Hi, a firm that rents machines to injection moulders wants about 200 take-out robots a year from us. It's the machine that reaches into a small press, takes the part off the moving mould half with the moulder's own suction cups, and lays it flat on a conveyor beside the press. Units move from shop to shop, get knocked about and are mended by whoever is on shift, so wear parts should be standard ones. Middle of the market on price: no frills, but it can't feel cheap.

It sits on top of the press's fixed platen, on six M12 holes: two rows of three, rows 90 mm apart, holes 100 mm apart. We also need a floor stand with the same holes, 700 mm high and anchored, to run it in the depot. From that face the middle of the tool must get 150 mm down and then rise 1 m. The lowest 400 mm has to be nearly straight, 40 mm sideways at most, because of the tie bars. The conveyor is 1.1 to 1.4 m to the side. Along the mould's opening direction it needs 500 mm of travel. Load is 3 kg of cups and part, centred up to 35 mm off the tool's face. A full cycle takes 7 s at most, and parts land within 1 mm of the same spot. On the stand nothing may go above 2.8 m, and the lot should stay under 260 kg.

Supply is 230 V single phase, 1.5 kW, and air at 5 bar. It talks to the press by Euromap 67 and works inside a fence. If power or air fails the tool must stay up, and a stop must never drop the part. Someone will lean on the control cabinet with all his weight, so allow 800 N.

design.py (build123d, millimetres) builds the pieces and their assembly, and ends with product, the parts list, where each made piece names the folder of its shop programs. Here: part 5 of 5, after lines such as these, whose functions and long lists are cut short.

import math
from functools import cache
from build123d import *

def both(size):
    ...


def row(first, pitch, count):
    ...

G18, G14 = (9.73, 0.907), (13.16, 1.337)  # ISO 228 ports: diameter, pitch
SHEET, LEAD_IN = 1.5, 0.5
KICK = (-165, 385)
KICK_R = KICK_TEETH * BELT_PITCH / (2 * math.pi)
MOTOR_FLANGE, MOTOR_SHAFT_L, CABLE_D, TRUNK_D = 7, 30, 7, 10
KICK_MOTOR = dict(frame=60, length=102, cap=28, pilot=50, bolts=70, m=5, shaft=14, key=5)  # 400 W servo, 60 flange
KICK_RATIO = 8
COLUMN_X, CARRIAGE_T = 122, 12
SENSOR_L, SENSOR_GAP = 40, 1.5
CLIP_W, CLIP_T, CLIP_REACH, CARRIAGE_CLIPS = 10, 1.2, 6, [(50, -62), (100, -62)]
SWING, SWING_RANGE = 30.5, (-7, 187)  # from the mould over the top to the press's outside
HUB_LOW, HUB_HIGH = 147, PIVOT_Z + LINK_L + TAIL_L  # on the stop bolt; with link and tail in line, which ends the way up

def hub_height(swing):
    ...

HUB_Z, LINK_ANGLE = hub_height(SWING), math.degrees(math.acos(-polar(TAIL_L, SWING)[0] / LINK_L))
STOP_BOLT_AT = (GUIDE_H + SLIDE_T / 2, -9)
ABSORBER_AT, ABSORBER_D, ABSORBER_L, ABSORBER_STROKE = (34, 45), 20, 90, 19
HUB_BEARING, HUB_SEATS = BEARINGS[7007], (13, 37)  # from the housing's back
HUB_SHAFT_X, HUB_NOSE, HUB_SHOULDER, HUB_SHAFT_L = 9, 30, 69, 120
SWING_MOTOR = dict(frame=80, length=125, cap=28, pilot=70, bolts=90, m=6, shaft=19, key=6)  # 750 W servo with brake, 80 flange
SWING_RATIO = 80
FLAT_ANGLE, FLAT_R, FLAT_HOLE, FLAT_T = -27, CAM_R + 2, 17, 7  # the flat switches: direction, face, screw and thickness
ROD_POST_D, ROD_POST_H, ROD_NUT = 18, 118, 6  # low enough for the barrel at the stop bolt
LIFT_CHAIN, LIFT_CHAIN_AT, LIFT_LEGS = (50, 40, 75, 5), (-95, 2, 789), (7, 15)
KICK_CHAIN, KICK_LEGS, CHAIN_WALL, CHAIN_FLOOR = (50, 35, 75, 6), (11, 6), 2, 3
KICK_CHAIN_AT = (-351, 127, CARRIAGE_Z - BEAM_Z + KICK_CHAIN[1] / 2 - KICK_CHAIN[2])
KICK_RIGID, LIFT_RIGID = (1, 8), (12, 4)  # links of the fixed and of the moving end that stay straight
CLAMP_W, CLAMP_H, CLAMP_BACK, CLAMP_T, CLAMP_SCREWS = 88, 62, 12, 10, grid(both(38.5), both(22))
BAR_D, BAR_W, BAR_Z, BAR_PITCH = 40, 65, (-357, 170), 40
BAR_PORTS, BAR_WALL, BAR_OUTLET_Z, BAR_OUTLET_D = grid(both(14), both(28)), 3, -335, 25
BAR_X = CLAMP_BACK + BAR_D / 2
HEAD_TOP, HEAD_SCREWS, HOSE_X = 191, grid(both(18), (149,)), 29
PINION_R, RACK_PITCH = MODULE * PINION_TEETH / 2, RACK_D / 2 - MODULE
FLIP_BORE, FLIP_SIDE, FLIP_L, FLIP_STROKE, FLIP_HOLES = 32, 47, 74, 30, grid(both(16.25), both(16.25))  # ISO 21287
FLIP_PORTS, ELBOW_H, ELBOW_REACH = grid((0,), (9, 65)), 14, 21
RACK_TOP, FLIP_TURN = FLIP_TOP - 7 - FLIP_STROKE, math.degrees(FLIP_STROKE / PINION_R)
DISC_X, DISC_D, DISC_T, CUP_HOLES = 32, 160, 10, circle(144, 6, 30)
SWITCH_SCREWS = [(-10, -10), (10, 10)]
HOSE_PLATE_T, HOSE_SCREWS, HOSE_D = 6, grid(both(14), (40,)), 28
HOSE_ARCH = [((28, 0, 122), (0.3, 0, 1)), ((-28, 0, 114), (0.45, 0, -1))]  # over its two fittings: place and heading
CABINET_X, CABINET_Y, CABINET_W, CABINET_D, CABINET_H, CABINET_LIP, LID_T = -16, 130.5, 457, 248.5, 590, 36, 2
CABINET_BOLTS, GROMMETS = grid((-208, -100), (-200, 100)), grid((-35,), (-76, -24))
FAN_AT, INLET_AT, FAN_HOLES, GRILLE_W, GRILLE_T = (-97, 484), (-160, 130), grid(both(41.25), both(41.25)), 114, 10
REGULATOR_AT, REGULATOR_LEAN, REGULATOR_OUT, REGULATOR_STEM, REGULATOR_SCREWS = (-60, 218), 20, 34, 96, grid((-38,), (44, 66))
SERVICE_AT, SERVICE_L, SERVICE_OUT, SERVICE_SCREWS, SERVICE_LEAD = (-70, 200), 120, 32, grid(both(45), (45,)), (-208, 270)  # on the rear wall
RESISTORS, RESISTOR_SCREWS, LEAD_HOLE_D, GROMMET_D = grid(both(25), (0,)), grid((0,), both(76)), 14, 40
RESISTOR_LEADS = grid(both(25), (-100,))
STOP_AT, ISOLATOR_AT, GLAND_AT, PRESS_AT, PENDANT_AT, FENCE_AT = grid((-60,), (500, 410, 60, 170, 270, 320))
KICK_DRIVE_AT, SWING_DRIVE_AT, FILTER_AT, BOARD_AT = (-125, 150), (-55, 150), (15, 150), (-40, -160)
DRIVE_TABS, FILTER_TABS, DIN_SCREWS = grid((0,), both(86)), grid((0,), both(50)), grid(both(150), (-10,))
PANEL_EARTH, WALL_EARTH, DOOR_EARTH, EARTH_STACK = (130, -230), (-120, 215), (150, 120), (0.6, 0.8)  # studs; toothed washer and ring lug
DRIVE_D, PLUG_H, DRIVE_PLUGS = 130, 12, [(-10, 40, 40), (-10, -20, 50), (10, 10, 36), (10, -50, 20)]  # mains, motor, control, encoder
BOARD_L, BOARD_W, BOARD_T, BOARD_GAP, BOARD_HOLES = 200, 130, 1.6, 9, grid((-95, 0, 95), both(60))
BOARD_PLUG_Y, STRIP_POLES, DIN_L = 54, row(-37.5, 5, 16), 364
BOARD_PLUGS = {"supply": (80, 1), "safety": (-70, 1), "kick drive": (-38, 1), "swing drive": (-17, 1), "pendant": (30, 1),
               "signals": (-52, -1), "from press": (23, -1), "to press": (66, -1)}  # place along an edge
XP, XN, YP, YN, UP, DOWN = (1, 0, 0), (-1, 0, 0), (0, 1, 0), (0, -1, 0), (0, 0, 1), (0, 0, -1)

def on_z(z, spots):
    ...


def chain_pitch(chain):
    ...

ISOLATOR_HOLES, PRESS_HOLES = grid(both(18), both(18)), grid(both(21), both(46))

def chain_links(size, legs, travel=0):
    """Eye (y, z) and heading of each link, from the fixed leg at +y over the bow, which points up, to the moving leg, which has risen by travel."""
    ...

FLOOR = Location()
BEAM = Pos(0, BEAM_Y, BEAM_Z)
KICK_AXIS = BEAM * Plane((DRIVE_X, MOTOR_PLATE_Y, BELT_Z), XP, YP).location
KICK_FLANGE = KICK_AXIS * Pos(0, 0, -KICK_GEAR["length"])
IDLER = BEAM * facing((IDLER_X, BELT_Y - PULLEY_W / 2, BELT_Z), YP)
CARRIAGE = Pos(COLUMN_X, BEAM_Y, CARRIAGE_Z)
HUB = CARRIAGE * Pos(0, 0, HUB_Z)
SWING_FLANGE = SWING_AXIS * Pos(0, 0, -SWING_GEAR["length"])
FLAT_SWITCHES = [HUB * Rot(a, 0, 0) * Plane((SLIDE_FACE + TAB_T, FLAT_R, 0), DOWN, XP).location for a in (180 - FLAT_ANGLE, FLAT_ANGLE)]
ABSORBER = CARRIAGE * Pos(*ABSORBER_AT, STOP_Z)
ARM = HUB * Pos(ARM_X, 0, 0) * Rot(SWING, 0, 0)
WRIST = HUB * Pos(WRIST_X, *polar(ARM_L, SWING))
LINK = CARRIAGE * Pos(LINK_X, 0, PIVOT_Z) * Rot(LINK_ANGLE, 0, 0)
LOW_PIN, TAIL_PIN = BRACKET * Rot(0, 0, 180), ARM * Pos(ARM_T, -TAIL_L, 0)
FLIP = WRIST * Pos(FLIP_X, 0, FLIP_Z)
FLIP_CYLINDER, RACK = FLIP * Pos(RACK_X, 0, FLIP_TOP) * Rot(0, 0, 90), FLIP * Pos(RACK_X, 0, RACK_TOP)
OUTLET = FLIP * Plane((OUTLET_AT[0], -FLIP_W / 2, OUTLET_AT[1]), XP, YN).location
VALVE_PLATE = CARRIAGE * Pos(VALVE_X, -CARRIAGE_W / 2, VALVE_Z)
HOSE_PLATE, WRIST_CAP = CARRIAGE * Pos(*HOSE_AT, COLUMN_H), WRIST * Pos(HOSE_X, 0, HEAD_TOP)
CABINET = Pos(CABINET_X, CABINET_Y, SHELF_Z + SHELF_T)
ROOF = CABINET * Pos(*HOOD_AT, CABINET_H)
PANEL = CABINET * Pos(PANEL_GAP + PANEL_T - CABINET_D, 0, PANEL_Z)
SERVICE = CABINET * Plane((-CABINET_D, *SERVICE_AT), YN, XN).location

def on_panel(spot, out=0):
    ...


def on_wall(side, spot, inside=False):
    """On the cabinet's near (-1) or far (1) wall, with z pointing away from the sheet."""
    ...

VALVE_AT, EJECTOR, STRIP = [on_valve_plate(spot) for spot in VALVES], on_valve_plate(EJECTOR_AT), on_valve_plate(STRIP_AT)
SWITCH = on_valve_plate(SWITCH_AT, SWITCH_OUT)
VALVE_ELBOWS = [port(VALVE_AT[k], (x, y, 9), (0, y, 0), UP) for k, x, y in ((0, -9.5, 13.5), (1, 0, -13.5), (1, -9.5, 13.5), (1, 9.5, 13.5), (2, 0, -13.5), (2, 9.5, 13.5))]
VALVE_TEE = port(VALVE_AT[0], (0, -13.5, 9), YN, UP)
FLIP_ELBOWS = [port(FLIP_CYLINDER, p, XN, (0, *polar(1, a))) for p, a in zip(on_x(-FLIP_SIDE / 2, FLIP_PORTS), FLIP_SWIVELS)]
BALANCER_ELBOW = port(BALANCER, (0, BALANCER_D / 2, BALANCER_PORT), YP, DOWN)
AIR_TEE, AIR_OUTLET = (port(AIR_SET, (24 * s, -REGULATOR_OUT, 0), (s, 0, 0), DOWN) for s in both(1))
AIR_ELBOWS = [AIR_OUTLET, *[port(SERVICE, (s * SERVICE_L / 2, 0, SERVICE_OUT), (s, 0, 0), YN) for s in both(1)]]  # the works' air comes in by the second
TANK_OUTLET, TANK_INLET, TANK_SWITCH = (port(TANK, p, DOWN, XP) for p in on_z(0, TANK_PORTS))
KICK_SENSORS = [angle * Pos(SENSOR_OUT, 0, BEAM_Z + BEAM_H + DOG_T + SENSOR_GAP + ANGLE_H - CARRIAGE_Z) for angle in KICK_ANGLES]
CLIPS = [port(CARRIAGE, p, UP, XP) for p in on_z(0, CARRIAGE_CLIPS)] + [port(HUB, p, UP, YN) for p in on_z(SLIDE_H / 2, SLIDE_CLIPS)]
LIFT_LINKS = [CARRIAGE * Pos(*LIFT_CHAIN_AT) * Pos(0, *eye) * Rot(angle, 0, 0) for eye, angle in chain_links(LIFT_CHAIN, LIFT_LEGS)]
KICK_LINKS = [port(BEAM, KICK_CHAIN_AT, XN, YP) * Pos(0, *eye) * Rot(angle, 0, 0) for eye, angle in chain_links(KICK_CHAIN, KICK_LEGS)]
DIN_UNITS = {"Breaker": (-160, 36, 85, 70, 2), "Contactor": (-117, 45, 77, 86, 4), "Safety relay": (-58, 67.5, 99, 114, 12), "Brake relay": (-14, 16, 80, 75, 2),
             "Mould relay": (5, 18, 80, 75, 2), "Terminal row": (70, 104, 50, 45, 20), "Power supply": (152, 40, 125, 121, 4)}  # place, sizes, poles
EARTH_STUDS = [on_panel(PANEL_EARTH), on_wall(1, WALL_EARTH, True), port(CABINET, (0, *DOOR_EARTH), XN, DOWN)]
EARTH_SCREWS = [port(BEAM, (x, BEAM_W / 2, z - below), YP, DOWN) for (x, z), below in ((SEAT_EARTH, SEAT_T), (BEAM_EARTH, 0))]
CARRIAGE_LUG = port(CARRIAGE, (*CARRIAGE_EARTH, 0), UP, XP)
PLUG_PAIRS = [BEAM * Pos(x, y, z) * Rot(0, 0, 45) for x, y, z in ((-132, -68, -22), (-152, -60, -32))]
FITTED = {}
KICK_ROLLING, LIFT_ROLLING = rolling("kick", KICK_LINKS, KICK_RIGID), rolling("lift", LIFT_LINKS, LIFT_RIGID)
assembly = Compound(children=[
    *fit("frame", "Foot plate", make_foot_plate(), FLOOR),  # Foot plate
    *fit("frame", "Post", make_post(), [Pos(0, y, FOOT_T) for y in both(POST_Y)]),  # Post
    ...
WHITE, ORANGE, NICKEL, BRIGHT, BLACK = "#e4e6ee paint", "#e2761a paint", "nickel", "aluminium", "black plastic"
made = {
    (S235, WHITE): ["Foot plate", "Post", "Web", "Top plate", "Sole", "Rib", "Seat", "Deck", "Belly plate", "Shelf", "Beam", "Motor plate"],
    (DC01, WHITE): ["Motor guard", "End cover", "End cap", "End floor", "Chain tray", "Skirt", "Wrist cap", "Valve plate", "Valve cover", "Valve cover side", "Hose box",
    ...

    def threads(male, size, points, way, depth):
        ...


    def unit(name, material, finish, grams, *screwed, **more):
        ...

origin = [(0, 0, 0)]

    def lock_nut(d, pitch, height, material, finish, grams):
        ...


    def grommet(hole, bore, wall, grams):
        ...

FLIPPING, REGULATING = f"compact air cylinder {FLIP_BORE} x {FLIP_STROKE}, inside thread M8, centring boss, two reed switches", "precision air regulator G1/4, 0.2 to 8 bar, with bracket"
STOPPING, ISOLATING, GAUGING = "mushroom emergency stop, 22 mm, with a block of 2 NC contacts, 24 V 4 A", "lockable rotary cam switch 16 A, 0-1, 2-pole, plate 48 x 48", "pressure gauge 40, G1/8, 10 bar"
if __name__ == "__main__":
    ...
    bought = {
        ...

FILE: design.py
        "Vacuum switch": unit("digital vacuum switch 30 x 30, 24 V, PNP", "abs", "#c8c8cc plastic", 45, threads(False, 3, on_z(0, SWITCH_SCREWS), UP, 5)),
        "Regulator": unit(REGULATING, "aluminium", "#b8b8b0 paint", 420, *[threads(False, G14, [(24 * s, -REGULATOR_OUT, 0)], (-s, 0, 0), 10) for s in both(1)],
                          threads(False, G18, [(0, -REGULATOR_OUT - 20, 0)], YP, 10)),
        "Regulator handle": unit(REGULATING, "pa6", BLACK, 10),
        "Gauge": unit(GAUGING, "steel", "black paint", 55, threads(True, G18, origin, DOWN, 8)), "Gauge dial": unit(GAUGING, "aluminium", "white paint", 2),
        "Proximity switch": unit("inductive proximity switch M8 x 1, 24 V PNP, 2.5 mm", "brass", "nickel", 15, threads(True, (8, 1), origin, UP, SENSOR_L)),
        "Flat switch": unit("flat inductive proximity switch 12 x 7 x 28, 24 V PNP 100 mA, 4 mm, NO and NC", "pbt", "white plastic", 6),
        "Conduit fitting": unit(f"conduit fitting M25 x 1.5 for corrugated conduit {HOSE_D}", "pa6", BLACK, 24, threads(True, (25, 1.5), origin, DOWN, 13)),
        "Conduit nut": lock_nut(25, 1.5, 6, "pa6", BLACK, 3), "Gland nut": lock_nut(20, 1.5, 6, "pa6", BLACK, 2), "Pendant nut": lock_nut(16, 1.5, 4, "brass", "nickel", 4),
        "Mains gland": unit("cable gland M20 x 1.5, 6 to 12", "pa6", BLACK, 11, threads(True, (20, 1.5), origin, DOWN, 13)),
        **{f"{name} socket": unit(f"circular panel socket M12, {poles} poles, thread M16 x 1.5", "brass", "nickel", 30, threads(True, (16, 1.5), origin, DOWN, 13)) for name, poles in (("Pendant", 17), ("Fence", 8))},
        "Press socket": unit("heavy-duty socket, size 32 A, 50 poles, Euromap 67", "aluminium", "grey paint", 290),
        "Grommet": grommet(GROMMET_D, 32, LID_T, 7), "Roof grommet": grommet(LEAD_HOLE_D, 6, LID_T, 2), "Wall grommet": grommet(LEAD_HOLE_D, 6, SHEET, 2), "Bar grommet": grommet(BAR_OUTLET_D, 19, BAR_WALL, 3),
        "Edge guard": unit("clip-on edge protector for 2 mm sheet", "rubber", "black rubber", 3, flexible=True),
        "Earth lug": unit("crimp ring terminal M5, 2.5 mm2", "copper", "zinc steel", 1), "Earth lock washer": unit("toothed lock washer DIN 6798 A 5.3", "spring steel", "zinc steel", 0.3),
        "Motor plugs": unit("keyed in-line plug and socket for servo leads, 250 V 10 A", "pa6", "white plastic", 12),
        "Terminal strip": unit("terminal strip, 16 poles, 24 V 6 A", "pa6", "grey plastic", 60),
        "Grille": unit("louvred filter grille for a 92 mm fan", "abs", "#a0907a plastic", 70, threads(False, 4, on_z(0, FAN_HOLES), UP, GRILLE_T - 1)),
        "Fan": unit("fan 92 x 25, 24 V 3 W", "pbt", BLACK, 95),
        "Stop button": unit(STOPPING, "pa6", "red plastic", 35, threads(True, (22, 1), origin, DOWN, 18)), "Stop contacts": unit(STOPPING, "pa6", BLACK, 40, threads(False, (22, 1), origin, UP, 17)),
        "Isolator": unit(ISOLATING, "pa6", "grey plastic", 110, threads(False, 4, on_z(0, ISOLATOR_HOLES), UP, 8)), "Isolator front": unit(ISOLATING, "pa6", BLACK, 25),
        "Kick drive": unit("AC servo drive 230 V 400 W, 2.8 A, peak 9 A, two-channel safe torque off, dynamic brake, encoder cell", "aluminium", "#3a3c40 plastic", 900),
        "Swing drive": unit("AC servo drive 230 V 750 W, 5.1 A, peak 16 A, two-channel safe torque off, dynamic brake, encoder cell", "aluminium", "#3a3c40 plastic", 1200),
        "Mains filter": unit("mains filter 250 V 10 A", "steel", "zinc steel", 230),
        "Power supply": unit("power supply 230 V to 24 V, 6.5 A, 150 W, short-circuit proof, for DIN rail", "aluminium", BRIGHT, 600),
        "DIN rail": unit(f"top-hat rail EN 60715 35 x 7.5, {DIN_L} long", "steel", "zinc steel", 125),
        "Breaker": unit("circuit breaker 230 V C10, 2-pole, for DIN rail", "pa6", "white plastic", 220),
        "Contactor": unit("contactor 12 A, coil 24 V 3 W, mirror contact, for DIN rail", "pa6", "grey plastic", 350),
        "Safety relay": unit("configurable safety relay 24 V, PL e, 16 inputs, six safe outputs with delays, for DIN rail", "pa6", "yellow plastic", 450),
        "Mould relay": unit("force-guided relay, coil 24 V 20 mA, 1 NO and 1 NC, 6 A, for DIN rail", "pa6", "grey plastic", 70),
        "Brake relay": unit("interface relay, coil 24 V 20 mA, contact 8 A, with varistor, for DIN rail", "pa6", "grey plastic", 70),
        "Terminal row": unit("20 terminal blocks 2.5 mm2, 24 A, six of them for earth, two with a 2 A fuse, for DIN rail", "pa6", "grey plastic", 190),
        "Braking resistor": unit("aluminium-clad braking resistor 50 ohm 100 W", "aluminium", BRIGHT, 240),
    }
    pieces = {name: {"bought": copies[0][2]} for name, copies in FITTED.items()} | bought
    pieces |= {name: {"folder": name.lower().replace(" ", "_"), "material": material, "finish": finish} for (material, finish), names in made.items() for name in names}
    for name, planned in {"Hub shaft": threads(True, (35, 1.5), [(HUB_SEATS[1] + HUB_BEARING[2] - HUB_SHAFT_X - 3, 0, 0)], XP, 11), "Rack": threads(True, 8, origin, UP, 12), "Carriage plate": threads(False, 10, on_z(0, [STOP_BOLT_AT]), DOWN, CARRIAGE_T),
                          "Rod post": threads(False, (12, 1.25), [(0, 0, ROD_POST_H)], DOWN, 22)}.items():
        pieces[name]["threads"] = planned

    def every(*names):
        """The copies of these pieces; a name with its number stands for that copy alone."""
        return [copy for name in names for copy in ([f"{name}-{k + 1}" for k in range(len(FITTED[name]))] if name in FITTED else [name])]

    def some(name, *numbers):
        return [f"{name}-{k}" for k in numbers]

    def noted(copy):
        name, _, number = copy.rpartition("-")
        return FITTED[name][int(number) - 1]

    def heading(frame, way=UP):
        return [round(c, 4) for c in (frame * Pos(way)).position - frame.position]

    def put(way, travel, *names):
        return [{"put": [f"@{names[0][1:]}"] if names[0][0] == "@" else every(*names), "from": way, "travel": travel}]

    def drive(*names, travel=45):
        """Screws, nuts, washers and fittings: piece by piece, each copy along its own axis."""
        steps = {}
        for name in names:
            for copy in every(name):
                steps.setdefault((name.rpartition("-")[0] or name, *heading(noted(copy)[1])), []).append(copy)
        return [{"put": copies, "from": key[1:], "travel": travel} for key, copies in steps.items()]

    def bearing(name, number, way, travel=45):
        return put(way, travel, f"{name} outer ring-{number}", f"{name} inner ring-{number}")

    def group(name, first, *steps):
        return [{"group": name, "steps": [{"put": every(first) if isinstance(first, str) else every(*first)}, *sum(steps, [])]}]

    def laid(how, *names):
        return [{"put": [copy], "in_place": how} for copy in every(*names)]

    def switch(number, *nuts):
        return group(f"switch {number}", f"Sensor angle-{number}", drive(f"Proximity switch-{number}", *some("Switch nut", *nuts), travel=60))

    def through_door(*names):
        """Into the cabinet by its front, then along their own axes."""
        return [{"put": step["put"], "path": [[c * step["travel"] for c in step["from"]], [CABINET_D + 30, 0, 0]]} for step in drive(*names, travel=45)]

    def earthed(lug, screw):
        return drive(f"Earth lock washer-{lug}", f"Earth lug-{lug}", f"Earth screw-{screw}")

    def earth_stud(number, way_in=drive):
        return put(heading(EARTH_STUDS[number - 1], DOWN), 30, f"Earth stud-{number}") + way_in(f"Earth lock washer-{number}", f"Earth lug-{number}", f"Earth nut-{number}")

    def joined(how, first, *others):
        return [[a, b, how] for a in every(first) for b in every(*others)]

    def paired(how, first, second):
        return [[a, b, how] for a, b in zip(every(first), every(second))]

    def spot(frame, point=(0, 0, 0)):
        return [round(c, 3) for c in (frame * Pos(point)).position]

    # Screws in tapped holes get medium thread locker, the jack screws once their belt is tight; the stop bolt has a nut instead.
    # The tip's keyless bush is tightened with the wrist bar hanging plumb and the pulley cramped against the bearings; the level belt is then jacked to 1500 N a run, at which it rings at 64 Hz.
    # Post, lug and balancer are tightened with the slide low, so that the rod lines itself up in their clearance.
    # The hub's rear bearing is pressed onto the shaft first, and goes into the housing by its outer ring; the front one is pressed on by both rings, with the anvil under the shaft's collar and the housing.
    # The arm's hub is screwed to the arm plate, and the two are drilled and reamed together and stay a pair; the dowels are pressed in, flats outward, until they stand 2 proud.
    # For a new level belt the slide is lowered onto its stop bolt and the reservoir is bled; the arm then comes off by its keyless bush and the tail's pin screw, and its hub finds its place again.
    ALONG_ARM = heading(ARM, YP)
    order = sum([
        [{"put": ["Foot plate-1"]}], put(UP, 30, "Post"), put(XP, 120, "Web"), put(UP, 30, "Top plate"),
        group("base", "Sole", put(UP, 80, "Rib"), put(UP, 80, "Belly plate"), put(UP, 30, "Deck"), put(UP, 30, "Seat"), put(UP, 40, "Shelf")), put(UP, 30, "@base"), drive("Base bolt", travel=110),
        group("beam", "Beam", put(UP, 80, "Motor plate")), put(UP, 40, "@beam"), drive("Beam washer", "Beam bolt", travel=80), earthed(4, 1), earthed(5, 2),
        put(UP, 30, "Kick rail"), drive("Kick rail screw"), put(XP, 780, "Kick guide"),
        put(YN, 90, "Kick gearhead", "Kick sun", "Kick output"), drive("Kick gearhead screw"), put(YN, 45, "Kick motor", "Kick rotor", "Kick encoder"), drive("Kick motor screw", travel=150),
        drive("Drive pulley", "Drive pulley washer", "Drive pulley screw"),
        group("idler", "Idler", bearing("Idler", 1, YN), drive("Idler sleeve"), bearing("Idler", 2, YP)),
        group("fork", "Idler fork", put(UP, 60, "@idler"), put(UP, 45, "Idler shim"), drive("Idler axle", "Idler nut", "Fork jack screw", travel=75)),
        put(XP, 70, "@fork"), drive("Fork washer", "Fork bolt"), laid("threaded", "Kick belt"),
        put(UP, 40, "Buffer block", "Dog"), drive("Buffer screw", "Dog screw", "Rear bumper", "Front bumper", "Guard post"), put(YP, 30, "Chain tray"), drive("Tray screw"),
        [{"put": ["Belt clamp-1"], "path": [[0, 0, -3], [-40, 0, 0], [0, 48, 0], [0, 0, 40]]}], put(UP, 30, "Belt pad"),
        group("carriage", "Carriage plate", put(DOWN, 30, "Striker"), drive("Striker screw"), put(UP, 60, "Shock absorber", "Plunger"), drive("Absorber nut", travel=80)),
        put(UP, 60, "@carriage"), drive("Kick guide screw", "Belt clamp screw", "Column dowel"), earthed(6, 3),
        laid("threaded", "Kick chain start", "Kick chain link", "Kick chain end"), put(UP, 30, "Column"), drive("Column bolt"), put(XP, 30, "Lift rail"), drive("Lift rail screw"), put(UP, 420, "Lift guide"), drive("Stop nut", "Stop bolt", travel=70),
        group("reservoir", "Air reservoir", drive("Reservoir outlet", "Check valve", "Pressure switch"), put(YN, 30, "Chain anchor"), drive("Reservoir bolt")),
        put(YP, 90, "@reservoir"), drive("Anchor screw"), put(UP, 30, "Rod post"), drive("Rod post screw"),
        group("hub shaft", "Hub shaft", bearing("Hub", 1, XP, 130)),
        group("hub", "Hub housing", put(XN, 135, "@hub shaft"), bearing("Hub", 2, XP, 90), drive("Hub nut", travel=75)),
        group("fixed pulley", "Pulley carrier", drive("Fixed pulley", "Fixed pulley screw")),
        group("slide", "Slide plate", put(XN, 120, "@hub"), drive("Housing screw"), put(DOWN, 50, "Chain arm"), drive("Chain arm screw", "Chain arm nut"),
              put(XN, 60, "Swing gearhead", "Swing sun", "Swing output"), drive("Swing gearhead screw", travel=90), put(XN, 45, "Swing motor", "Swing rotor", "Swing encoder"),
              drive("Swing motor screw", travel=170), put(XP, 70, "@fixed pulley"), drive("Carrier screw", travel=70)),
        put(XP, 330, "@slide"), drive("Lift guide screw"),
        group("balancer", "Balancer lug", put(UP, 300, "Balancer", "Balancer rod"), put(DOWN, 280, "Balancer nut"), put(DOWN, 30, "Rod nut"), drive("Balancer elbow"), laid("tied", "Tube tie")),
        [{"put": ["@balancer"], "path": [[0, 0, 18], [0, 90, 0]]}], drive("Lug screw"), put(XP, 30, "Switch tab"), drive("Tab screw", "Flat switch", "Flat switch washer", "Flat switch screw", "Lead clip", "Tube clip", "Clip screw", travel=20),
        laid("threaded", "Lift chain start", "Lift chain link", "Lift chain end"), drive("Chain screw", "Ear screw", "Chain nut", travel=30),
        group("tip", "Tip housing", bearing("Tip", 1, XN), drive("Tip sleeve"), bearing("Tip", 2, XP), put(XP, 90, "Tip shaft")),
        group("arm", "Arm plate", put(XN, 30, "Arm hub"), drive("Arm hub screw", "Arm hub dowel"), put(XN, 30, "Arm strut"), drive("Strut screw", "Strut bolt", travel=75), put(XP, 90, "@tip"), put(XN, 45, "Tip pulley"), drive("Tip bush"),
              [{"put": ["Tip jack bolt-1"], "path": [[-33 * c for c in ALONG_ARM], [30, 0, 0]]}], laid("threaded", "Level belt"), put(XN, 60, "Drum"), drive("Drum screw"),
              put(XN, 70, "Arm cover"), drive(*some("Arm cover screw", 1, 2, 3, 4)), put(XN, 30, "Swing cam"), drive("Cam screw")),
        put(XP, 100, "@arm"), drive("Keyless bush", "Tip washer", "Tip screw"),
        group("link", "Link", bearing("Link", 1, XN), bearing("Link", 2, XN), bearing("Link", 3, XP), bearing("Link", 4, XP), put(XP, 45, "Pivot pin-1"), put(XN, 45, "Pivot pin-2"),
              drive("Circlip"), put(XN, 30, "Link cap-1"), put(XP, 30, "Link cap-2"), drive("Cap screw"), put(XP, 30, "Pivot bracket"), drive("Pin washer-1", "Pin screw-1")),
        put(XP, 60, "@link"), drive("Pin washer-2", "Pin screw-2", "Bracket bolt"), put(YN, 30, "Skirt"), drive("Skirt screw"),
        switch(1, 1, 3), [{"put": ["@switch 1"], "path": [[-20, 0, 0], [0, 0, 14], [0, -100, 0]]}], switch(2, 2, 4), put(XP, 30, "@switch 2"),
        [{"put": some("Angle screw", 1, 2), "path": [[-35, 0, 0], [0, -120, 0]]}], drive(*some("Angle screw", 3, 4), travel=20),
        group("cylinder", ("Flip cylinder", "Flip piston"), put(DOWN, 30, "Rack shim"), put(DOWN, 30, "Rack")),
        group("flip", "Flip housing", put(UP, 90, "Rack liner"), put(UP, 130, "@cylinder"), put(UP, 30, "End plate"), drive("Flip cylinder screw", travel=100)),
        group("lid", "Flip lid", bearing("Flip", 2, YN)), group("cap", "Wrist cap", drive("Conduit fitting-2"), drive("Conduit nut-2", travel=60), put(DOWN, 60, "Cap ring"), drive("Ring screw")),
        group("wrist", "Wrist bar", drive("Bar grommet", "Bar foot screw"), put(DOWN, 30, "@flip"), drive("End plate screw", travel=170), bearing("Flip", 1, YP, 60), put(YP, 80, "Pinion"), put(YP, 45, "@lid"),
              drive("Flip lid screw", "Flip elbow", "Vacuum outlet", "Outlet screw"), put(YP, 30, "Cheek-1"), put(YN, 30, "Cheek-2"), drive("Cheek pin"), put(XP, 30, "Tool plate"),
              drive("Tool plate screw"), put(UP, 45, "@cap"), drive("Wrist cap screw", "Wrist cap stay")),
        put(XP, 30, "Wrist clamp"), drive("Wrist clamp bolt", travel=70), put(XP, 60, "@wrist"), put(XP, 30, "Clamp plate"), drive("Clamp screw", "Bar screw"),
        group("tip cover", "Tip cover", put(heading(ARM, DOWN), 20, "Cover stay"), drive("Stay screw")), put(ALONG_ARM, 210, "@tip cover"), drive("Stay bolt", *some("Arm cover screw", 5, 6)),
        group("vacuum switch", "Switch stay", drive("Vacuum switch", "Vacuum switch screw")),
        group("valve 1", "Dump valve", drive("Valve elbow-1", "Valve tee", "Port plug-1", *some("Silencer", 1, 2))),
        group("valve 2", "Flip valve", drive(*some("Valve elbow", 2, 3, 4), *some("Silencer", 3, 4))),
        group("valve 3", "Vacuum valve", drive(*some("Valve elbow", 5, 6), "Port plug-2", *some("Silencer", 5, 6))),
        group("valves", "Valve plate", put(YP, 30, "Valve stud", "Fixing stud", "Stay stud"), drive("Flange nut", travel=20), put(DOWN, 20, "Edge guard"), *[put(YN, 45, f"@valve {k}") for k in (1, 2, 3)],
              drive("Ejector", "Terminal strip", "Valve nut", "Fixing nut"), put(YN, 45, "@vacuum switch"), drive("Stay nut")),
        put(YN, 30, "@valves"), drive("Valve plate screw"), group("hose", "Hose plate", drive("Conduit fitting-1", "Conduit nut-1")), put(UP, 30, "@hose"), drive("Hose plate screw"),
        put(YN, 60, "Hose box"), group("valve cover", "Valve cover", put(XP, 30, "Valve cover side-1"), put(XN, 30, "Valve cover side-2")), put(YN, 150, "@valve cover"), drive("Valve cover screw", travel=15),
        put(XN, 170, "Motor guard"), drive("Guard screw"), group("end cover", "End cover", put(XP, 30, "End cap"), put(DOWN, 30, "End floor")), put(XP, 180, "@end cover"), drive("End cover screw"),
        group("panel", "Mounting panel", put(XN, 30, "Panel nut", "Board standoff"), earth_stud(1),
              drive("Kick drive", "Swing drive", "Mains filter", "DIN rail", "Gear screw", *DIN_UNITS, "Control board", "Board screw")),
        group("cabinet", "Cabinet", drive("Clinch nut", "Panel standoff", travel=30), put(DOWN, 30, "Cabinet floor"), put(UP, 30, "Cabinet roof"),
              drive("Roof nut", "Grommet", "Roof grommet", "Wall grommet", "Grille", "Fan", "Fan screw", "Grille screw"), earth_stud(2, through_door)),
        put(UP, 30, "@cabinet"), [{"put": [copy], "path": [[0, 0, 30], [0, -math.copysign(60, y), 0], [CABINET_D, 0, 0]]} for copy, (_, y) in zip(every("Cabinet bolt"), CABINET_BOLTS)], put(XP, 260, "@panel"), drive("Panel screw", travel=260),
        drive("Stop button", "Press socket", "Mains gland", "Pendant socket", "Fence socket"), through_door("Stop contacts", "Isolator"), drive("Isolator front", "Wall screw"),
        through_door("Socket nut", "Gland nut", "Pendant nut"), drive("Braking resistor", "Hood post", *some("Roof screw", 1, 2, 3, 4), "Resistor hood"), drive(*some("Roof screw", 5, 6)),
        group("regulator", ("Regulator", "Regulator handle"), drive("Air elbow-1", "Air tee"), put(YN, 30, "Gauge", "Gauge dial")), put(YN, 30, "@regulator"),
        group("service", "Service unit", drive(*some("Air elbow", 2, 3))), put(XN, 30, "@service"),
        group("door", "Cabinet door", earth_stud(3)), put(XP, 45, "@door"), drive("Door screw"), put(DOWN, 30, "Motor plugs"),
    ], [])

    bodies = {"frame": []}
    for copy in every(*FITTED):
        bodies.setdefault(noted(copy)[0], []).append(copy)

    def hinge(name, on, moves, frame, axis=XP, **more):
        return {"name": name, "type": "hinge", "on": on, "moves": moves, "at": spot(frame), "axis": axis, **more}

    def slide(name, on, moves, frame, axis, travel):
        return {"name": name, "type": "slide", "on": on, "moves": moves, "at": spot(frame), "axis": axis, "range": travel}

    def bends(kick=0, lift=0):
        """How far each swinging link of the two cable chains is bent against the one before it."""
        bent = {}
        for size, legs, rigid, links, travel in ((KICK_CHAIN, KICK_LEGS, KICK_RIGID, KICK_ROLLING, -kick), (LIFT_CHAIN, LIFT_LEGS, LIFT_RIGID, LIFT_ROLLING, lift)):
            angles = [angle for _, angle in chain_links(size, legs, travel)][rigid[0] - 1:]
            bent |= {body: b - a for (body, _), a, b in zip(links, angles, angles[1:])}
        return bent

    BENT = bends()
    chain_hinges = [hinge(body, before, body, link, heading(link, XP), range=[-0.02 - BENT[body], 180 / size[3] + 1 - BENT[body]], limp=True)
                    for size, base, links in ((KICK_CHAIN, "frame", KICK_ROLLING), (LIFT_CHAIN, "carriage", LIFT_ROLLING)) for (before, _), (body, link) in zip([(base, None), *links], links)]
    chain_loops = [{"between": [links[-1][0], body], "at": spot(leg), "axis": heading(leg, XP)}
                   for links, body, leg in ((KICK_ROLLING, "carriage", KICK_LINKS[-KICK_RIGID[1]]), (LIFT_ROLLING, "slide", LIFT_LINKS[-LIFT_RIGID[1]]))]

    # One cycle, as kick, swing, flip and seconds: down into the mould, to the part, back, over the top to the press's outside, lay it flat, return.
    # The controller flips the plate only outside the press.
    CYCLE, FRAMES = [(0, 0, 0, 0), (160, -37, 0, 0.6), (360, -37, 0, 0.5), (160, -37, 0, 0.5), (160, 156, 0, 1.8), (-150, 156, 90, 1), (0, 0, 0, 1.6)], 20
    show = []
    for start, end in zip(CYCLE, CYCLE[1:]):
        frames = round(FRAMES * end[3])
        for frame in row(1, 1, frames):
            kick, swing, flip = (a + (b - a) * (1 - math.cos(math.pi * frame / frames)) / 2 for a, b in zip(start[:3], end))
            move = {"kick": kick, "swing": swing, "flip": flip} | {name: bent - BENT[name] for name, bent in bends(kick, hub_height(SWING + swing) - HUB_Z).items()}
            show.append({"move": {name: round(value, 3) for name, value in move.items()}, "seconds": 1 / FRAMES, "steady": True})

    def via(body, frame, *stations):
        """Points of a cable, each with the way it runs there."""
        return [[body, spot(frame, point), heading(frame, way)] for point, way in stations]

    def cable(d, finish, *legs):
        return {"d": d, "finish": finish, "through": sum(legs, [])}

    def back(leg):
        return [[body, point, [-c for c in way]] for body, point, way in leg[::-1]]

    def socket(body, frame, way=XP):
        """The end of a tube in a push-in elbow, leaving it."""
        return via(body, frame, *[(tuple(Vector(0, 0, ELBOW_H) + Vector(way) * (ELBOW_REACH + out)), way) for out in (-8, 1)])

    def plug(drive_at, number, along=0):
        x, y, _ = DRIVE_PLUGS[number]
        return via("frame", on_panel(drive_at), ((x, y + along, DRIVE_D + PLUG_H), UP))

    def terminal(name, pole, side):
        """Leaves the upper (1) or lower (-1) face of a unit on the DIN rail."""
        place, width, height, depth, poles = DIN_UNITS[name]
        return via("frame", on_panel((place, DIN_SCREWS[0][1])), ((width * ((pole + 0.5) / poles - 0.5), side * height / 2, depth / 2), (0, side, 0)))

    def header(name, along=0):
        x, side = BOARD_PLUGS[name]
        return via("frame", on_panel(BOARD_AT, BOARD_GAP), ((x + along, side * BOARD_PLUG_Y, BOARD_T), UP))

    def wall(place, depth, x=0):
        return via("frame", on_wall(1, place, True), ((x, 0, depth), UP))

    def panel(*stations):
        return via("frame", PANEL, *stations)

    def base(x):
        """Forward between the ribs, under the deck."""
        return via("frame", FLOOR, ((x, -270, 762), YN), ((x, -405, 764), YN))

    def floor(number, dx, dy, x):
        """Down through a grommet, and on through the base at x."""
        u, v = GROMMETS[number][0] + dx, GROMMETS[number][1] + dy
        return via("frame", CABINET, ((u, v, 60), DOWN), ((u, v, -3), DOWN), ((u, v - 34, dy / 2 - 33), YN)) + base(x)

    def earth(body, seat):
        """The end of a wire in its ring lug."""
        return via(body, seat, ((0, 30, 9), YN), ((0, 10, EARTH_STACK[0] + 2.5), YN))

    def along_links(size, links, lane, layer):
        return sum((via(body, link, ((lane, chain_pitch(size) / 2, layer), YP)) for body, link in links), [])

    def kick_chain(lane, layer=0):
        """Up through the deck's window, over the rib and along the chain, to its last link."""
        y, low = KICK_CHAIN_AT[1] + lane, KICK_CHAIN_AT[2] - KICK_CHAIN[2] + layer
        return (via("frame", BEAM, ((5 - lane, y + 6, -32), (-0.6, -0.4, 0.7)), ((-50, y, low), XN)) + along_links(KICK_CHAIN, [("frame", KICK_LINKS[0]), *KICK_ROLLING], lane, layer)
                + along_links(KICK_CHAIN, [("carriage", link) for link in (KICK_LINKS[-KICK_RIGID[1]], KICK_LINKS[-2])], lane, layer)
                + via("carriage", CARRIAGE, ((-70, y - 2, 48), (0, -0.2, 1))))

    def lift_chain(lane):
        return along_links(LIFT_CHAIN, [("carriage", LIFT_LINKS[0]), ("carriage", LIFT_LINKS[LIFT_RIGID[0] - 1]), *LIFT_ROLLING,
                                        ("slide", LIFT_LINKS[-LIFT_RIGID[1]]), ("slide", LIFT_LINKS[-1])], lane, 0)

    def into_valve_cover(x):
        return via("carriage", CARRIAGE, ((x, -55, 72), (0, -1, 0.3)), ((x, -99, 82.5), YN), ((x, -165, 140), UP))

    def to_strip(x, pole):
        """Up in front of the valves."""
        return via("carriage", VALVE_PLATE, ((x, -65, 85), UP)) + via("carriage", STRIP, ((STRIP_POLES[pole], -6, 18), DOWN))

    def clipped(body, clip, d):
        return via(body, clip, ((0, CLIP_REACH + d / 2, CLIP_T + d / 2), XN))

    def conduit(dx, dy):
        (rise, up), (fall, down) = HOSE_ARCH
        return (via("carriage", HOSE_PLATE, ((dx, dy, HOSE_PLATE_T + 40), UP), (tuple(Vector(rise) + (dx, dy, HOSE_PLATE_T)), up))
                + via("wrist", WRIST_CAP, (tuple(Vector(fall) + (-dx, dy, 0)), down), ((-dx, dy, 40), DOWN)))

    def to_wrist(dx, dy):
        """From the valve cover through conduit and bar, and out at the bar's back."""
        return (via("carriage", HOSE_PLATE, ((dx, dy, -150), UP), ((dx, dy, -15), UP)) + conduit(dx, dy)
                + via("wrist", WRIST, ((HOSE_X - dx, dy, BAR_Z[1]), DOWN), ((BAR_X + 3 - dx, dy, BAR_OUTLET_Z + 30), DOWN), ((CLAMP_BACK, dy, BAR_OUTLET_Z + dx), XN)))

    def motor_lead(size, flange, body, box, way):
        z, out = ((15 - size["length"], 6), (-12 - size["length"], 5))[box]
        return via(body, flange, (tuple(Vector(0, size["frame"] / 2 + out, z) - Vector(way) * 10), way))

    POWER, SIGNAL, EARTH, SAFETY, AIR, VACUUM = "#585c60 rubber", "black rubber", "green rubber", "yellow rubber", "#2458b8 plastic", "black plastic"
    # Supplies
    #   230 V 10 A, from the works: gland, isolator (it takes a padlock), breaker, filter; then the 24 V supply, and by the contactor both drives (3 x 1.5 mm2, with earth).
    #   Earth, from the gland to the terminal row: a 2.5 mm2 wire and a lug each to panel, cabinet, door, base, beam and carriage; each motor by a core of its own cable.
    #   24 V 6.5 A, from the 150 W supply by the terminal row: board 1.4 A (its own 2 A fuse); safety relay with brake, contactor and safe 24 V, 1.3 A (2 A fuse); fan 0.13 A (2 A fuse).
    #     5 V 0.1 A is made on the board. The fan blows out at the top, and air comes in low on the far side.
    #   Air 5 bar, from the works by the service unit to the tee on the regulator. One tube goes on to the vacuum valve and, by the dump valve, to the flip valve.
    #     The regulator tops the reservoir up by a check valve, which holds the balancer's air if the supply fails; its bleed button lets the air off for repairs.
    #     Reservoir and balancer breathe into each other by 2.1 m of 10 x 8 tube, which loses 0.3 bar at full speed.
    #     The vacuum valve feeds the ejector while its coil is off, so no stop drops the part while there is air; the cups belong to each mould's own tool.
    # Loads
    #   Kick motor, 2.8 A, peak 9 A, and its encoder: kick drive, by two cables with in-line plugs (4 x 0.5 mm2, and shielded pairs).
    #   Swing motor, 5.1 A, peak 16 A, with its brake, and its encoder: swing drive, by two chain cables that plug in at the motor (4 x 1 + 2 x 0.5 mm2, bent to 7.5 diameters, and shielded pairs).
    #     The brake's cores end at the brake relay, which the drive switches. Each drive has a braking resistor of its own, and a cell for its encoder.
    #   Flip valve (two coils), vacuum valve and a spare: board outputs 1 to 4. Two kick switches, two cam switches, vacuum switch, two reed switches, reservoir's switch: board inputs 1 to 8.
    #     All go by the signal cable (16 x 0.34 mm2) through the kick chain to the terminal strip. Works air, safety relay tripped, mould relay dropped: inputs 9 to 11.
    #   Drives: RS-485 from the board. Pendant: RS-485 and 24 V from the board.
    #   Press, Euromap 67. Inputs 12 to 18: reject, mould closed, part open, open, automatic, ejector back, ejector forward.
    #     Relays 1 to 6: mould area free, enable mould close, robot mode, enable full opening, enable ejector back, enable ejector forward.
    #     Mould area free also runs through the mould relay, which the far cam switch holds by wire alone while the arm stands over 35 degrees.
    # Stop circuit
    #   The safety relay reads two channels each from the stop button, the pendant's stop, the pendant's enabling switch, the fence's gate, the press's stop and the press's guard.
    #     It starts only by the reset button outside the fence. With a gate open, the drives run only while the enabling switch is held, at 250 mm/s.
    #   At once it stops the press (two outputs), tells the drives to ramp down, and cuts the safe 24 V of the dump valve and the flip valve's coils; the closed centre leaves the tool plate where it is.
    #   0.5 s later one output drops the contactor and each drive's first safe torque input, and another the brake and the second inputs; the contactor's mirror contact is read back.
    cables = [
        cable(HOSE_D, "black plastic", conduit(0, 0)),  # polyurethane, 1040 long, which is enough for bends of R100 with the arm upright or down
        cable(8, SIGNAL, via("frame", on_wall(1, GLAND_AT), ((0, 0, 27), DOWN), ((0, 0, -15), DOWN)), via("frame", CABINET, ((-100, 150, 110), UP), ((-100, 135, 370), UP)), back(wall(ISOLATOR_AT, 55, 10))),
        cable(6, SIGNAL, wall(ISOLATOR_AT, 55, -10), panel(((205, 0, 70), YN), ((150, -169, 60), XN), ((65, -169, 60), XN)), back(terminal("Breaker", 0, 1))),
        cable(6, SIGNAL, terminal("Breaker", 1, -1), panel(((70, -140, -84), XP), ((140, 15, -40), UP), ((110, 21, 60), XN)), via("frame", on_panel(FILTER_AT), ((6, -44, 20), YP))),
        cable(6, SIGNAL, via("frame", on_panel(FILTER_AT), ((-6, 44, 20), YP)), panel(((50, 9, 222), XP), ((85, 5, 190), DOWN), ((70, -5, 90), DOWN), ((66, -50, 56), YN)), back(terminal("Contactor", 3, 1))),
        cable(5, SIGNAL, via("frame", on_panel(FILTER_AT), ((6, 44, 20), YP)), panel(((50, 70, 205), (0, 1, -0.5)), ((60, 125, 130), DOWN)), back(terminal("Power supply", 0, 1))),
        *[cable(6, SIGNAL, terminal("Contactor", k, -1), panel(((90, -130 + 12 * k, -76), XP), ((190, at_[0] - 20, 60), UP)), back(plug(at_, 0))) for k, at_ in enumerate((KICK_DRIVE_AT, SWING_DRIVE_AT))],
        cable(4, EARTH, wall(GLAND_AT, -10), wall(GLAND_AT, 15), panel(((120, 130, -190), (-0.5, -0.5, 0.5)), ((30, 119, -80), UP)), back(terminal("Terminal row", 19, -1))),
        cable(4, EARTH, terminal("Terminal row", 18, -1), panel(((14, 108, -130), DOWN)), earth("frame", EARTH_STUDS[0])),
        cable(4, EARTH, terminal("Terminal row", 19, 1), panel(((100, 119, 70), XP), ((140, 190, 10), (0, 0.3, -1))), earth("frame", EARTH_STUDS[1])),
        cable(4, EARTH, terminal("Terminal row", 17, -1), panel(((90, 105, -90), XP), ((190, 70, -220), (0.4, 0, -0.3))), earth("frame", EARTH_STUDS[2])),
        *[cable(4, EARTH, terminal("Terminal row", 16 - k, -1), panel(((70, 90 - 6 * k, -110), (0.6, -0.2, -1))), floor(1, 9, 8 * k - 4, 26 - 44 * k),
                via("frame", BEAM, ((-8 - 16 * k, 116, -28), (-0.3, -0.6, 1))), earth("frame", EARTH_SCREWS[k])) for k in range(2)],
        cable(4, EARTH, terminal("Terminal row", 14, -1), panel(((70, 78, -110), (0.6, -0.2, -1))), floor(1, -9, 0, 33), kick_chain(-5.5, 7), via("carriage", CARRIAGE, ((-60, 150, 70), (0.4, 1, 0)), ((-38, 192, 36), (0.3, 0, -1))), earth("carriage", CARRIAGE_LUG)),
        cable(5, "red rubber", terminal("Power supply", 0, -1), panel(((50, 105, -100), YN)), back(terminal("Terminal row", 10, -1))),
        cable(5, "red rubber", terminal("Terminal row", 4, -1), panel(((45, 40, -85), DOWN)), back(header("supply"))),
        cable(4, "red rubber", terminal("Terminal row", 0, 1), panel(((50, 0, 58), YN)), back(terminal("Safety relay", 11, 1))),
        cable(4, "red rubber", terminal("Terminal row", 6, 1), panel(((70, 45, 50), XP), ((215, -60, 80), YN), ((150, -205, 110), UP)), via("frame", on_wall(-1, FAN_AT, True), ((0, -46, 12), YP))),
        *[cable(5, SAFETY, wall(place, depth), panel(((190, 110, z), YN), ((150, -38 - 6 * k, 60), XN), ((80, -38 - 6 * k, 60), XN)), back(terminal("Safety relay", 9 - k, 1)))
          for k, (place, depth, z) in enumerate(((STOP_AT, 45, 150), (FENCE_AT, 8.5, 40), (PENDANT_AT, 8.5, 10)))],
        cable(4, SAFETY, terminal("Safety relay", 1, -1), panel(((50, -97, -80), YN)), back(terminal("Contactor", 2, -1))),
        cable(4, SAFETY, terminal("Safety relay", 8, -1), panel(((47, -32, -78), YP)), back(terminal("Brake relay", 0, -1))),
        cable(8, SAFETY, terminal("Safety relay", 5, -1), panel(((95, -50, -95), XP), ((165, 90, -115), YP)), back(wall(PRESS_AT, 16.5, 12))),
        cable(5, SAFETY, terminal("Safety relay", 3, -1), panel(((45, -92, -92), (-0.3, -1, -0.4))), back(header("safety"))),
        *[cable(5, SAFETY, terminal("Safety relay", 1 + 4 * k, 1), panel(((80, -83 + 22 * k, 60), XP), ((125, -83 + 22 * k, 60), XP), ((175, at_[0] + 10, 110), UP)), back(plug(at_, 2, -12)))
          for k, at_ in enumerate((KICK_DRIVE_AT, SWING_DRIVE_AT))],
        cable(4, SAFETY, header("safety", 9), panel(((50, -50, -100), YP)), back(terminal("Mould relay", 0, -1))),
        cable(4, SAFETY, terminal("Mould relay", 1, -1), panel(((80, 30, -90), (1, 1, -0.3))), back(wall(PRESS_AT, 16.5, 3))),
        cable(5, POWER, terminal("Brake relay", 1, 1), panel(((110, -12, 54), XP), ((180, -30, 120), UP)), back(plug(SWING_DRIVE_AT, 2, 12))),
        cable(4, POWER, terminal("Brake relay", 1, -1), panel(((90, -12, -76), XP), ((190, -46, 10), UP)), back(plug(SWING_DRIVE_AT, 1, -16))),
        *[cable(5, POWER, header(name), panel(((110, BOARD_AT[0] + BOARD_PLUGS[name][0], -100), XP), ((185, at_[0] + 25, 60), UP)), back(plug(at_, 2))) for name, at_ in (("kick drive", KICK_DRIVE_AT), ("swing drive", SWING_DRIVE_AT))],
        *[cable(8, POWER, header(name), back(wall(PRESS_AT, 16.5, x))) for name, x in (("from press", -14), ("to press", -5))],
        cable(5, POWER, header("pendant"), panel(((110, 20, -100), (1, 1, 0))), back(wall(PENDANT_AT, 8.5))),

        cable(4, SIGNAL, via("frame", SERVICE, ((40, 36, SERVICE_OUT), YP), ((100, 70, SERVICE_OUT), XP)), via("frame", CABINET, ((-CABINET_D, *SERVICE_LEAD), XP)), panel(((40, -190, -95), (0, 1, -0.3))), back(header("safety", -9))),
        *[cable(5, SIGNAL, via("frame", on_panel(at_), ((5, 78, 110), YP)), via("frame", ROOF, ((x, y, -12), UP), ((x, y, 4), UP), ((x + 10, y + 32, 22), YP)))
          for at_, (x, y) in zip((KICK_DRIVE_AT, SWING_DRIVE_AT), RESISTOR_LEADS)],
        *[cable(CABLE_D, POWER, plug(KICK_DRIVE_AT, 1 + 2 * k), panel(((200, -125 + 12 * k, 20), DOWN)), floor(0, -6, 12 * k - 6, 9 * k - 10),
                via("frame", BEAM, ((9 * k - 18, 126, -30), (-0.4, -0.7, 0.6)), ((-80, 108, 9 * k - 19), XN), ((-108.5, 80, 9 * k - 19), YN), ((-112, -10, -20 - 10 * k), YN)), via("frame", PLUG_PAIRS[k], ((20, 0, 0), XN), ((15, 0, 0), XN))) for k in range(2)],
        *[cable(CABLE_D, POWER, via("frame", PLUG_PAIRS[k], ((-15, 0, 0), XN), ((-20, 0, 0), XN)), via("frame", BEAM, ((-235 - 10 * k, -112, 12), (-1, -0.5, 1)), ((-262 - 40 * k, -190 - 45 * k, 26), YN)),
                via("frame", KICK_FLANGE, ((0, KICK_MOTOR["frame"] / 2 + 7, 26 - KICK_MOTOR["length"]), DOWN)) if k == 0 else motor_lead(KICK_MOTOR, KICK_FLANGE, "frame", k, XP)) for k in range(2)],
        *[cable(d, POWER, plug(SWING_DRIVE_AT, 1 + 2 * k), panel(((210, -65 + 14 * k, 20), DOWN)), floor(0, 6, 12 * k - 6, 35 - lane), kick_chain(lane), lift_chain(lane),
                via("slide", HUB, ((LIFT_CHAIN_AT[0] + lane, -73, 98), DOWN), ((-160, -70, 52 - 10 * k), XN)), motor_lead(SWING_MOTOR, SWING_FLANGE, "slide", k, XP)) for k, (d, lane) in enumerate(((TRUNK_D, -15), (CABLE_D, -5.5)))],
        cable(TRUNK_D, POWER, header("signals"), panel(((120, -60, -205), XP)), floor(1, 0, 0, 30), kick_chain(5), via("carriage", CARRIAGE, ((-82, 88, 72), (-0.2, -1, 0))), into_valve_cover(-82), to_strip(5, 8)),
        *[cable(4, SIGNAL, via("carriage", VALVE_AT[k], ((x, 38.5, 9), YP), ((x, 54, 26), UP)), to_strip(x / 2 + 6 * pole - 70, pole)) for k, x, pole in ((0, 55, 13), (1, 55, 15), (1, -55, 10), (2, 55, 12))],
        cable(4, SIGNAL, via("carriage", SWITCH, ((0, -15, 8), YN)), via("carriage", VALVE_PLATE, ((-34, -60, 156), YP)), via("carriage", STRIP, ((-20, 12, 10), YN))),
        cable(4, SIGNAL, via("carriage", KICK_SENSORS[0], ((0, 0, SENSOR_L + 6), UP)), into_valve_cover(-111), to_strip(-45, 0)),
        cable(4, SIGNAL, via("carriage", KICK_SENSORS[1], ((0, 0, SENSOR_L + 6), UP)), via("carriage", CARRIAGE, ((186, -62, 32), (-1, -0.3, -0.5))), *[clipped("carriage", clip, 4) for clip in CLIPS[1::-1]],
              via("carriage", CARRIAGE, ((14, -34, 20), (-1, 0.3, 1)), ((-6, -30, 36), XN), ((-70, -30, 42), XN)), into_valve_cover(-101), to_strip(-40, 1)),
        cable(4, SIGNAL, via("slide", FLAT_SWITCHES[0], ((0, 28, FLAT_T / 2), YP)), via("slide", HUB, ((50, -130, -40), UP), ((44, -124, 78), UP), ((43, -106, 98), YP)), clipped("slide", CLIPS[2], 4),
              via("slide", HUB, ((28, -50, 92), (-1, 0.3, 0)), ((12, -37, 70), (-0.3, 0.2, -1)), ((-11, -38, 49), XN), ((-62, -39, 49), XN), ((-81, -68, 80), (0, -0.3, 1))),
              back(lift_chain(14)), via("carriage", CARRIAGE, ((-91, 45, 60), YN)), into_valve_cover(-91), to_strip(-35, 2)),
        cable(4, SIGNAL, via("slide", FLAT_SWITCHES[1], ((0, 28, FLAT_T / 2), YP)), via("slide", HUB, ((50, 130, -40), UP), ((40, 123, 74), UP), ((30, 95, 98), YN), ((24, 40, 94), (-0.5, -1, -0.3)),
                                                                                         ((8, 16, 66), (-1, -0.6, -1)), ((-15, -5, 52), (-1, -0.3, 0)), ((-62, -20, 50), (-1, -0.5, 0)), ((-76.5, -66, 76), (0, -0.5, 1))),
              back(lift_chain(18.5)), via("carriage", CARRIAGE, ((-96, 45, 60), YN)), into_valve_cover(-96), to_strip(-30, 3)),
        cable(4, SIGNAL, via("carriage", TANK_SWITCH, ((0, 0, 42), UP)), via("carriage", CARRIAGE, ((-132, 140, 60), YN)), into_valve_cover(-106), to_strip(-25, 4)),
        cable(4, SIGNAL, via("carriage", STRIP, ((15, 12, 10), YP)), to_wrist(4.3, 4.3), via("wrist", FLIP, ((-56, 14, 140), (0, 0.3, -1)), ((-44, 27, 100), (0.7, 0.3, -1))), via("wrist", FLIP_CYLINDER, ((26, 7, 25), DOWN))),
        cable(6, AIR, socket("frame", AIR_ELBOWS[2]), via("frame", FLOOR, ((-296, -70, 931), YN), ((-230, -132, 991), (1, 0, 0.8))), back(socket("frame", AIR_TEE, UP))),
        cable(6, AIR, socket("frame", AIR_ELBOWS[0]), via("frame", FLOOR, ((-22, -176, 890), (-0.4, 0, -1))), base(18), kick_chain(15, -3.5), via("carriage", CARRIAGE, ((-110, 156, 72), XN)), back(socket("carriage", TANK_INLET, UP))),
        cable(10, AIR, socket("carriage", TANK_OUTLET, UP), via("carriage", CARRIAGE, ((-105, 111, 70), (0.4, -1, 0))), lift_chain(5),
              via("slide", HUB, ((-89, -58, 71), (0.2, 0.6, -0.8)), ((-58, -31, 53), (1, 0.2, -0.1)), ((-15, -30, 53), (1, 0.3, 0)), ((14, -6, 77), (0.1, 1, 0.8)), ((34, 30, 97), (0.5, 1, 0))),
              clipped("slide", CLIPS[3], 10), via("slide", HUB, ((42, 110, 100), (-0.3, 1, 0.3)), ((19, 147, 160), UP), ((19, 147, 400), UP)), back(socket("slide", BALANCER_ELBOW))),
        cable(6, AIR, socket("frame", AIR_TEE), via("frame", FLOOR, ((-72, -176, 900), DOWN)), base(11), kick_chain(15, 3.5), via("carriage", CARRIAGE, ((-72, 96, 68), YN)), into_valve_cover(-72)[:2],
              via("carriage", VALVE_PLATE, ((0, -62, -195), UP)), back(socket("carriage", VALVE_TEE))),
        cable(6, AIR, socket("carriage", VALVE_TEE, UP), via("carriage", VALVE_PLATE, ((-42, -24, -211), XN), ((-62, -60, -130), UP)), back(socket("carriage", VALVE_ELBOWS[4]))),
        cable(6, AIR, socket("carriage", VALVE_ELBOWS[0]), via("carriage", VALVE_PLATE, ((-31, -56, -116), YN), ((-14, -76, -104), (1, 0, 0.7)), ((3, -56, -92), YP)), back(socket("carriage", VALVE_ELBOWS[1]))),
        cable(6, AIR, socket("carriage", VALVE_ELBOWS[5]), via("carriage", VALVE_PLATE, ((-18, -56, 48), (-0.5, 0, 1))), via("carriage", EJECTOR, ((-13, 0, 26), DOWN), ((-13, 0, 14), DOWN))),
        cable(6, VACUUM, via("carriage", EJECTOR, ((0, 0, 14), UP), ((0, 0, 26), UP)), via("carriage", VALVE_PLATE, ((-30, -60, 130), UP)), via("carriage", SWITCH, ((0, 0, -12), UP), ((0, 0, -2), UP))),
        cable(6, VACUUM, via("carriage", EJECTOR, ((13, 0, 14), UP), ((13, 0, 26), UP)), to_wrist(-4.3, 4.3),
              via("wrist", FLIP, ((-57, 2, 138), (0, -0.2, -1)), ((-57, -29, 18), (0, -0.2, -1))), via("wrist", OUTLET, ((-12, 0, 7), XP), ((-4, 0, 7), XP))),
        *[cable(6, AIR, socket("carriage", VALVE_ELBOWS[2 + k]), via("carriage", VALVE_PLATE, ((20 + 10 * k, -85, 0), UP)), to_wrist(dx, -4.3), via("wrist", FLIP, *way), back(socket("wrist", FLIP_ELBOWS[k])))
          for k, (dx, *way) in enumerate(((-4.3, ((-57, -12, 140), (0, -0.5, -1))),
                                          (4.3, ((-57, -22, 163), (0, -1, -0.1)), ((-39, -41, 161), (1, 0, -0.1)), ((-2, -41, 155), XP), ((17, -39, 136), DOWN))))],
    ]

    LIFT = (HUB_LOW - HUB_Z, HUB_HIGH - HUB_Z)
    product = {
        "name": "Link-arm take-out robot",
        "yearly": 200,
        "pieces": pieces,
        "bodies": bodies,
        "joins": [
            *joined("weld", "Post", "Foot plate", "Web", "Top plate"), *joined("weld", "Web", "Foot plate"), *joined("weld", "Beam", "Motor plate"),
            *joined("weld", "Rib", "Sole", "Seat", "Shelf", "Deck", "Belly plate"), *joined("weld", "Deck", "Seat"), *joined("weld", "Belly plate", "Sole"),
            *joined("weld", "End cover", "End cap", "End floor"), *joined("weld", "End cap", "End floor"), *joined("weld", "Valve cover", "Valve cover side"), *joined("weld", "Cabinet", "Cabinet floor", "Cabinet roof"),
            *joined("press", "Cabinet", "Clinch nut", "Panel standoff", "Earth stud-2"), *joined("press", "Cabinet roof", "Roof nut"), *joined("press", "Cabinet door", "Earth stud-3"),
            *joined("press", "Mounting panel", "Panel nut", "Board standoff", "Earth stud-1"), *joined("press", "Valve plate", "Valve stud", "Fixing stud", "Stay stud", "Flange nut"),
            *joined("press", "Carriage plate", "Column dowel"), *joined("press", "Idler", "Idler outer ring"),
            *joined("press", "Hub housing", "Hub outer ring"), *joined("press", "Hub shaft", "Hub inner ring"), *joined("press", "Tip housing", "Tip outer ring"),
            *joined("press", "Tip shaft", "Tip inner ring"), *joined("press", "Link", "Link outer ring"), *joined("press", "Pinion", "Flip inner ring", "Cheek pin"),
            *joined("press", "Pivot pin-1", *some("Link inner ring", 1, 2)), *joined("press", "Pivot pin-2", *some("Link inner ring", 3, 4)),
            *joined("press", "Flip housing", "Flip outer ring-1", "Rack liner"), *joined("press", "Flip lid", "Flip outer ring-2"), *paired("snap", "Circlip", "Pivot pin"),
            *joined("glue", "Hub shaft", "Swing output"),  # the teeth carry the torque; anaerobic retaining compound of medium strength takes their play away
            *joined("press", "Arm hub dowel", "Arm hub", "Arm plate"),  # the dowels carry the swing's torque without play; the screws hold the flange down
            *joined("clamp", "Keyless bush", "Hub shaft", "Arm hub"), *joined("clamp", "Tip bush", "Tip shaft", "Tip pulley"),
            *joined("snap", "DIN rail", *DIN_UNITS), *joined("snap", "Cabinet floor", "Grommet"), *joined("snap", "Cabinet roof", "Roof grommet"),
            *joined("snap", "Cabinet", "Wall grommet"), *joined("snap", "Wrist bar", "Bar grommet"), *joined("clamp", "Edge guard", "Valve plate"),
            *joined("tie", "Tube tie", "Balancer"),  # the ties go round the tube too
            *joined("press", "Regulator handle", "Regulator"), *joined("glue", "Gauge dial", "Gauge"),  # both come fitted by their makers, and the handle turns with its spindle
        ],
        "joints": [
            slide("kick", "frame", "carriage", CARRIAGE, XP, KICK),
            slide("lift", "carriage", "slide", HUB, UP, LIFT),
            hinge("swing", "slide", "arm", HUB, range=[angle - SWING for angle in SWING_RANGE]),
            slide("plunger", "carriage", "plunger", ABSORBER, UP, [-ABSORBER_STROKE, 0]),
            hinge("tail", "arm", "link", TAIL_PIN),
            hinge("level", "arm", "wrist", WRIST),
            hinge("flip", "wrist", "tool", FLIP, YP, range=[0, FLIP_TURN]),
            slide("rack", "wrist", "rack", RACK, UP, [0, FLIP_STROKE]),
            hinge("kick pulley", "frame", "kick pulley", KICK_AXIS, YP),
            hinge("idler", "frame", "idler", IDLER, YP),
            hinge("kick rotor", "frame", "kick rotor", KICK_AXIS, YP),
            hinge("swing rotor", "slide", "swing rotor", HUB),
            *chain_hinges,
        ],
        "loops": [{"between": ["link", "carriage"], "at": spot(LINK), "axis": XP}, *chain_loops],
        "stops": [
            {"joint": "kick", "at": KICK[0], "between": ["Striker-1", "Rear bumper-1"]}, {"joint": "kick", "at": KICK[1], "between": ["Striker-2", "Front bumper-1"]},
            {"joint": "lift", "at": LIFT[0], "between": ["Slide plate-1", "Stop bolt-1"]},
            *[{"joint": "rack", "at": end, "between": ["Flip piston-1", "Flip cylinder-1"]} for end in (0, FLIP_STROKE)],
        ],
        "followers": [{"joint": "plunger", "between": ["Plunger-1", "Slide plate-1"], "toward": 1}],
        "couples": [
            {"follows": "kick pulley", "drive": "kick", "ratio": math.degrees(1 / KICK_R), "between": ["Drive pulley-1", "Belt clamp-1"], "belt": "Kick belt-1"},
            {"follows": "idler", "drive": "kick pulley", "between": ["Idler-1", "Drive pulley-1"], "belt": "Kick belt-1"},
            {"follows": "kick rotor", "drive": "kick pulley", "ratio": KICK_RATIO, "between": ["Kick sun-1", "Kick output-1"], "unit": True},
            {"follows": "swing rotor", "drive": "swing", "ratio": SWING_RATIO, "between": ["Swing sun-1", "Swing output-1"], "unit": True},
            {"follows": "level", "drive": "swing", "ratio": -1, "between": ["Tip pulley-1", "Fixed pulley-1"], "belt": "Level belt-1"},
            {"follows": "rack", "drive": "flip", "ratio": math.radians(PINION_R), "between": ["Rack-1", "Pinion-1"]},
        ],
        "drives": [
            {"joint": "kick", "by": ["Kick motor-1", "Kick rotor-1"], "rated": 378, "peak": 1100, "speed": 1000},
            # 2.39 N m x 80 x 0.9. Weight and payload ask up to 171, and the balancer's 2.5 to 3.8 bar leave 35 at most; the rest speeds up 13.5 kg m2.
            # The brake holds 304, 1.8 times the weight without air, and alone stops the arm from full speed in 22 degrees
            {"joint": "swing", "by": ["Swing motor-1", "Swing rotor-1"], "rated": 172, "peak": 340, "speed": 225, "brake": True},
            # 346 N on the rod's side x 0.9 on a radius of 18.75; 402 N hold the plate upright
            {"joint": "flip", "by": ["Flip cylinder-1", "Flip piston-1"], "rated": 5.8, "peak": 5.8, "speed": 225},
        ],
        "tools": [{"on": "Tool plate-1", "at": spot(FLIP, (DISC_X + DISC_T, 0, 0)), "payload_kg": 3}],  # with its centre 35 off the plate at most
        "tolerances": {"together": [["Arm hub", "Arm plate"]]},
        "cables": cables,
        "order": order,
        "show": show,
        "stands": False,  # anchored, and inside the press's fence: belts and linkage run open
        "mounted": ["Foot plate-1"],
        "spec": {"grams": 235000, "volts": 230, "watts": 1500},  # the mass is an estimate
    }
